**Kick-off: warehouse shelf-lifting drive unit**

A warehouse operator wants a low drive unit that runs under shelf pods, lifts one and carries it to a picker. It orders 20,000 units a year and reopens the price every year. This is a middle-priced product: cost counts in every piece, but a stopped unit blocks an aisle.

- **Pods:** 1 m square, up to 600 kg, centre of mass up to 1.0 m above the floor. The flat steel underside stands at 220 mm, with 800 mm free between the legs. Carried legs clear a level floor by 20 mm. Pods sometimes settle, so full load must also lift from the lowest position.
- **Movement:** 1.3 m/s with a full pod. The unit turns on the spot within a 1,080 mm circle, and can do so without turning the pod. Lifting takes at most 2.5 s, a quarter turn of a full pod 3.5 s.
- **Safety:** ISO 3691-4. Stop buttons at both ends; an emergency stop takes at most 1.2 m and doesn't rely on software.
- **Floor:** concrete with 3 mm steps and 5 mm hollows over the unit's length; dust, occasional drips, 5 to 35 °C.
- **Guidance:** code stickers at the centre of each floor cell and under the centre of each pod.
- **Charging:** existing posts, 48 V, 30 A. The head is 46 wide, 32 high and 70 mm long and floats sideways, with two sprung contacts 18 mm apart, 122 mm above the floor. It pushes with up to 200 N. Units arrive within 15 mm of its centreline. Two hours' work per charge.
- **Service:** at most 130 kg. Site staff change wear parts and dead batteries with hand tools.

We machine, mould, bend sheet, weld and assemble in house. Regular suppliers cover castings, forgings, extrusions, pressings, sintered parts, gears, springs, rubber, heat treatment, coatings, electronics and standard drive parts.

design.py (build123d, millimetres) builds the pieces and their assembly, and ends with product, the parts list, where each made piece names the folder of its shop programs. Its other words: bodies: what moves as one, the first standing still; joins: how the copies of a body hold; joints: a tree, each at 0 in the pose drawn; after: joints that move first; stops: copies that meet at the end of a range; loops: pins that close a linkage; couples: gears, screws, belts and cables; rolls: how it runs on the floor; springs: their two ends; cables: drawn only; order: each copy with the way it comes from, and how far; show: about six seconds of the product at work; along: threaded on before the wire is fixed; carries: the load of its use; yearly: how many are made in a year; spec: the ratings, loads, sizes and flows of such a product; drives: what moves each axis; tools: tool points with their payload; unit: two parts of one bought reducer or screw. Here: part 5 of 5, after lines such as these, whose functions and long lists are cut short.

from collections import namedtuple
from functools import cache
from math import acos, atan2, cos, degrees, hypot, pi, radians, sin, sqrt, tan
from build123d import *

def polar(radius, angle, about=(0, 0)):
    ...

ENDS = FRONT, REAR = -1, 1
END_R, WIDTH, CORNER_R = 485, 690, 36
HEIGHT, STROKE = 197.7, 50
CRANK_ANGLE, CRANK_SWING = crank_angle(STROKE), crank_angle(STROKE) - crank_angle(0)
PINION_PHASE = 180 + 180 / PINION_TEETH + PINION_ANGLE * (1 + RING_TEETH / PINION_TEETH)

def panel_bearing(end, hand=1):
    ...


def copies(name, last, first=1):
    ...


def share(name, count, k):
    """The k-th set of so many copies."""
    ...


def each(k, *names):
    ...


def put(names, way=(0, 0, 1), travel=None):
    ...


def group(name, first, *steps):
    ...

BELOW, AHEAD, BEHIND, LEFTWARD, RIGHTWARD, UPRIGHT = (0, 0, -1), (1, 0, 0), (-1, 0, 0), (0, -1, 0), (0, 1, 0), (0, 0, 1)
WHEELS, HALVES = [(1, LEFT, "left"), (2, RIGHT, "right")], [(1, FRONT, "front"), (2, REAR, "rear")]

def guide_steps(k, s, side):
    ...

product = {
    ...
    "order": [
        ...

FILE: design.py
        *[step for wheel in WHEELS for step in guide_steps(*wheel)],
        put(copies("Guide clip", 2)), put(copies("Proximity switch", 2), LEFTWARD), put(copies("Switch nut", 2), LEFTWARD), put(copies("Wire saddle", 11)), put(copies("Harness screw", 11)),
        put(copies("Board lid", 4)), put(copies("Lid screw", 8)),  # over the plugged leads
        group("carrier", "Carrier-1", put(each(1, "Turn gearmotor", "Turn output"), BELOW), put(copies("Gearhead screw", 4)), put("Proximity switch-3"), put("Switch nut-3", BELOW),
              put("Wire saddle-12", BELOW), put("Harness screw-12", BELOW),
              put("Pinion key-1", (*polar(1, PINION_PHASE), 0), 10), put("Pinion-1"), put("Pinion washer-1"), put("Pinion screw-1"), put("Skirt-1"), put(copies("Skirt screw", 8))),
        # The braked crank holds the knees; a setting gauge holds the upper shafts by their flats, and the plates, until the carrier's cradles and the dowels have them.
        put("@carrier"), put(copies("Carrier screw", 4) + copies("Plate screw", 4)),
        put(each(1, "Slewing ring inner", "Slewing ring outer")), put(copies("Slewing screw", 12)),
        group("table", "Turntable-1", put("Ring gear-1", BELOW), put(copies("Gear screw", 12))), put("@table"), put(copies("Table screw", 12)),
        put(copies("Standoff", 4)), group("tail", "Rear cover-1", put(share("Limiter", 2, 2)), put("Number panel-2", (*polar(1, panel_bearing(REAR, -1)), 0))), put("@tail"),
        group("door", "Service door-1", put("Number panel-1", (*polar(1, panel_bearing(FRONT, -1)), 0))),
        group("nose", "Front cover-1", put(share("Limiter", 2, 1)), put("Door insert-1", (*polar(-1, panel_bearing(FRONT, -1)), 0), 20), put("@door", BELOW, 110),
              put("Door screw-1", (*polar(1, panel_bearing(FRONT, -1)), 0))), put("@nose"),
        group("cap", "Motor cap-1", put("Limiter-5")), put("@cap"), put([*copies("Cover screw", 4), "Cap screw-1"]),
        group("disc", "Centre disc-1", put("Camera window-1", BELOW)), put("@disc"), put(copies("Disc screw", 3)), put("Contact ring-1"),
    ],
    "show": [{"move": {**move, "chassis hinge": 0}, "seconds": seconds}
             for move, seconds in (({"lift crank": CRANK_SWING, "roll": 400}, 2.4), ({"lift crank": 0}, 2.4), ({"turntable": 90, "roll": 900}, 3.2))],
    "spec": {"size": [2 * END_R, WIDTH, HEIGHT + STROKE], "volts": 48,
             "grams": 115000},
}
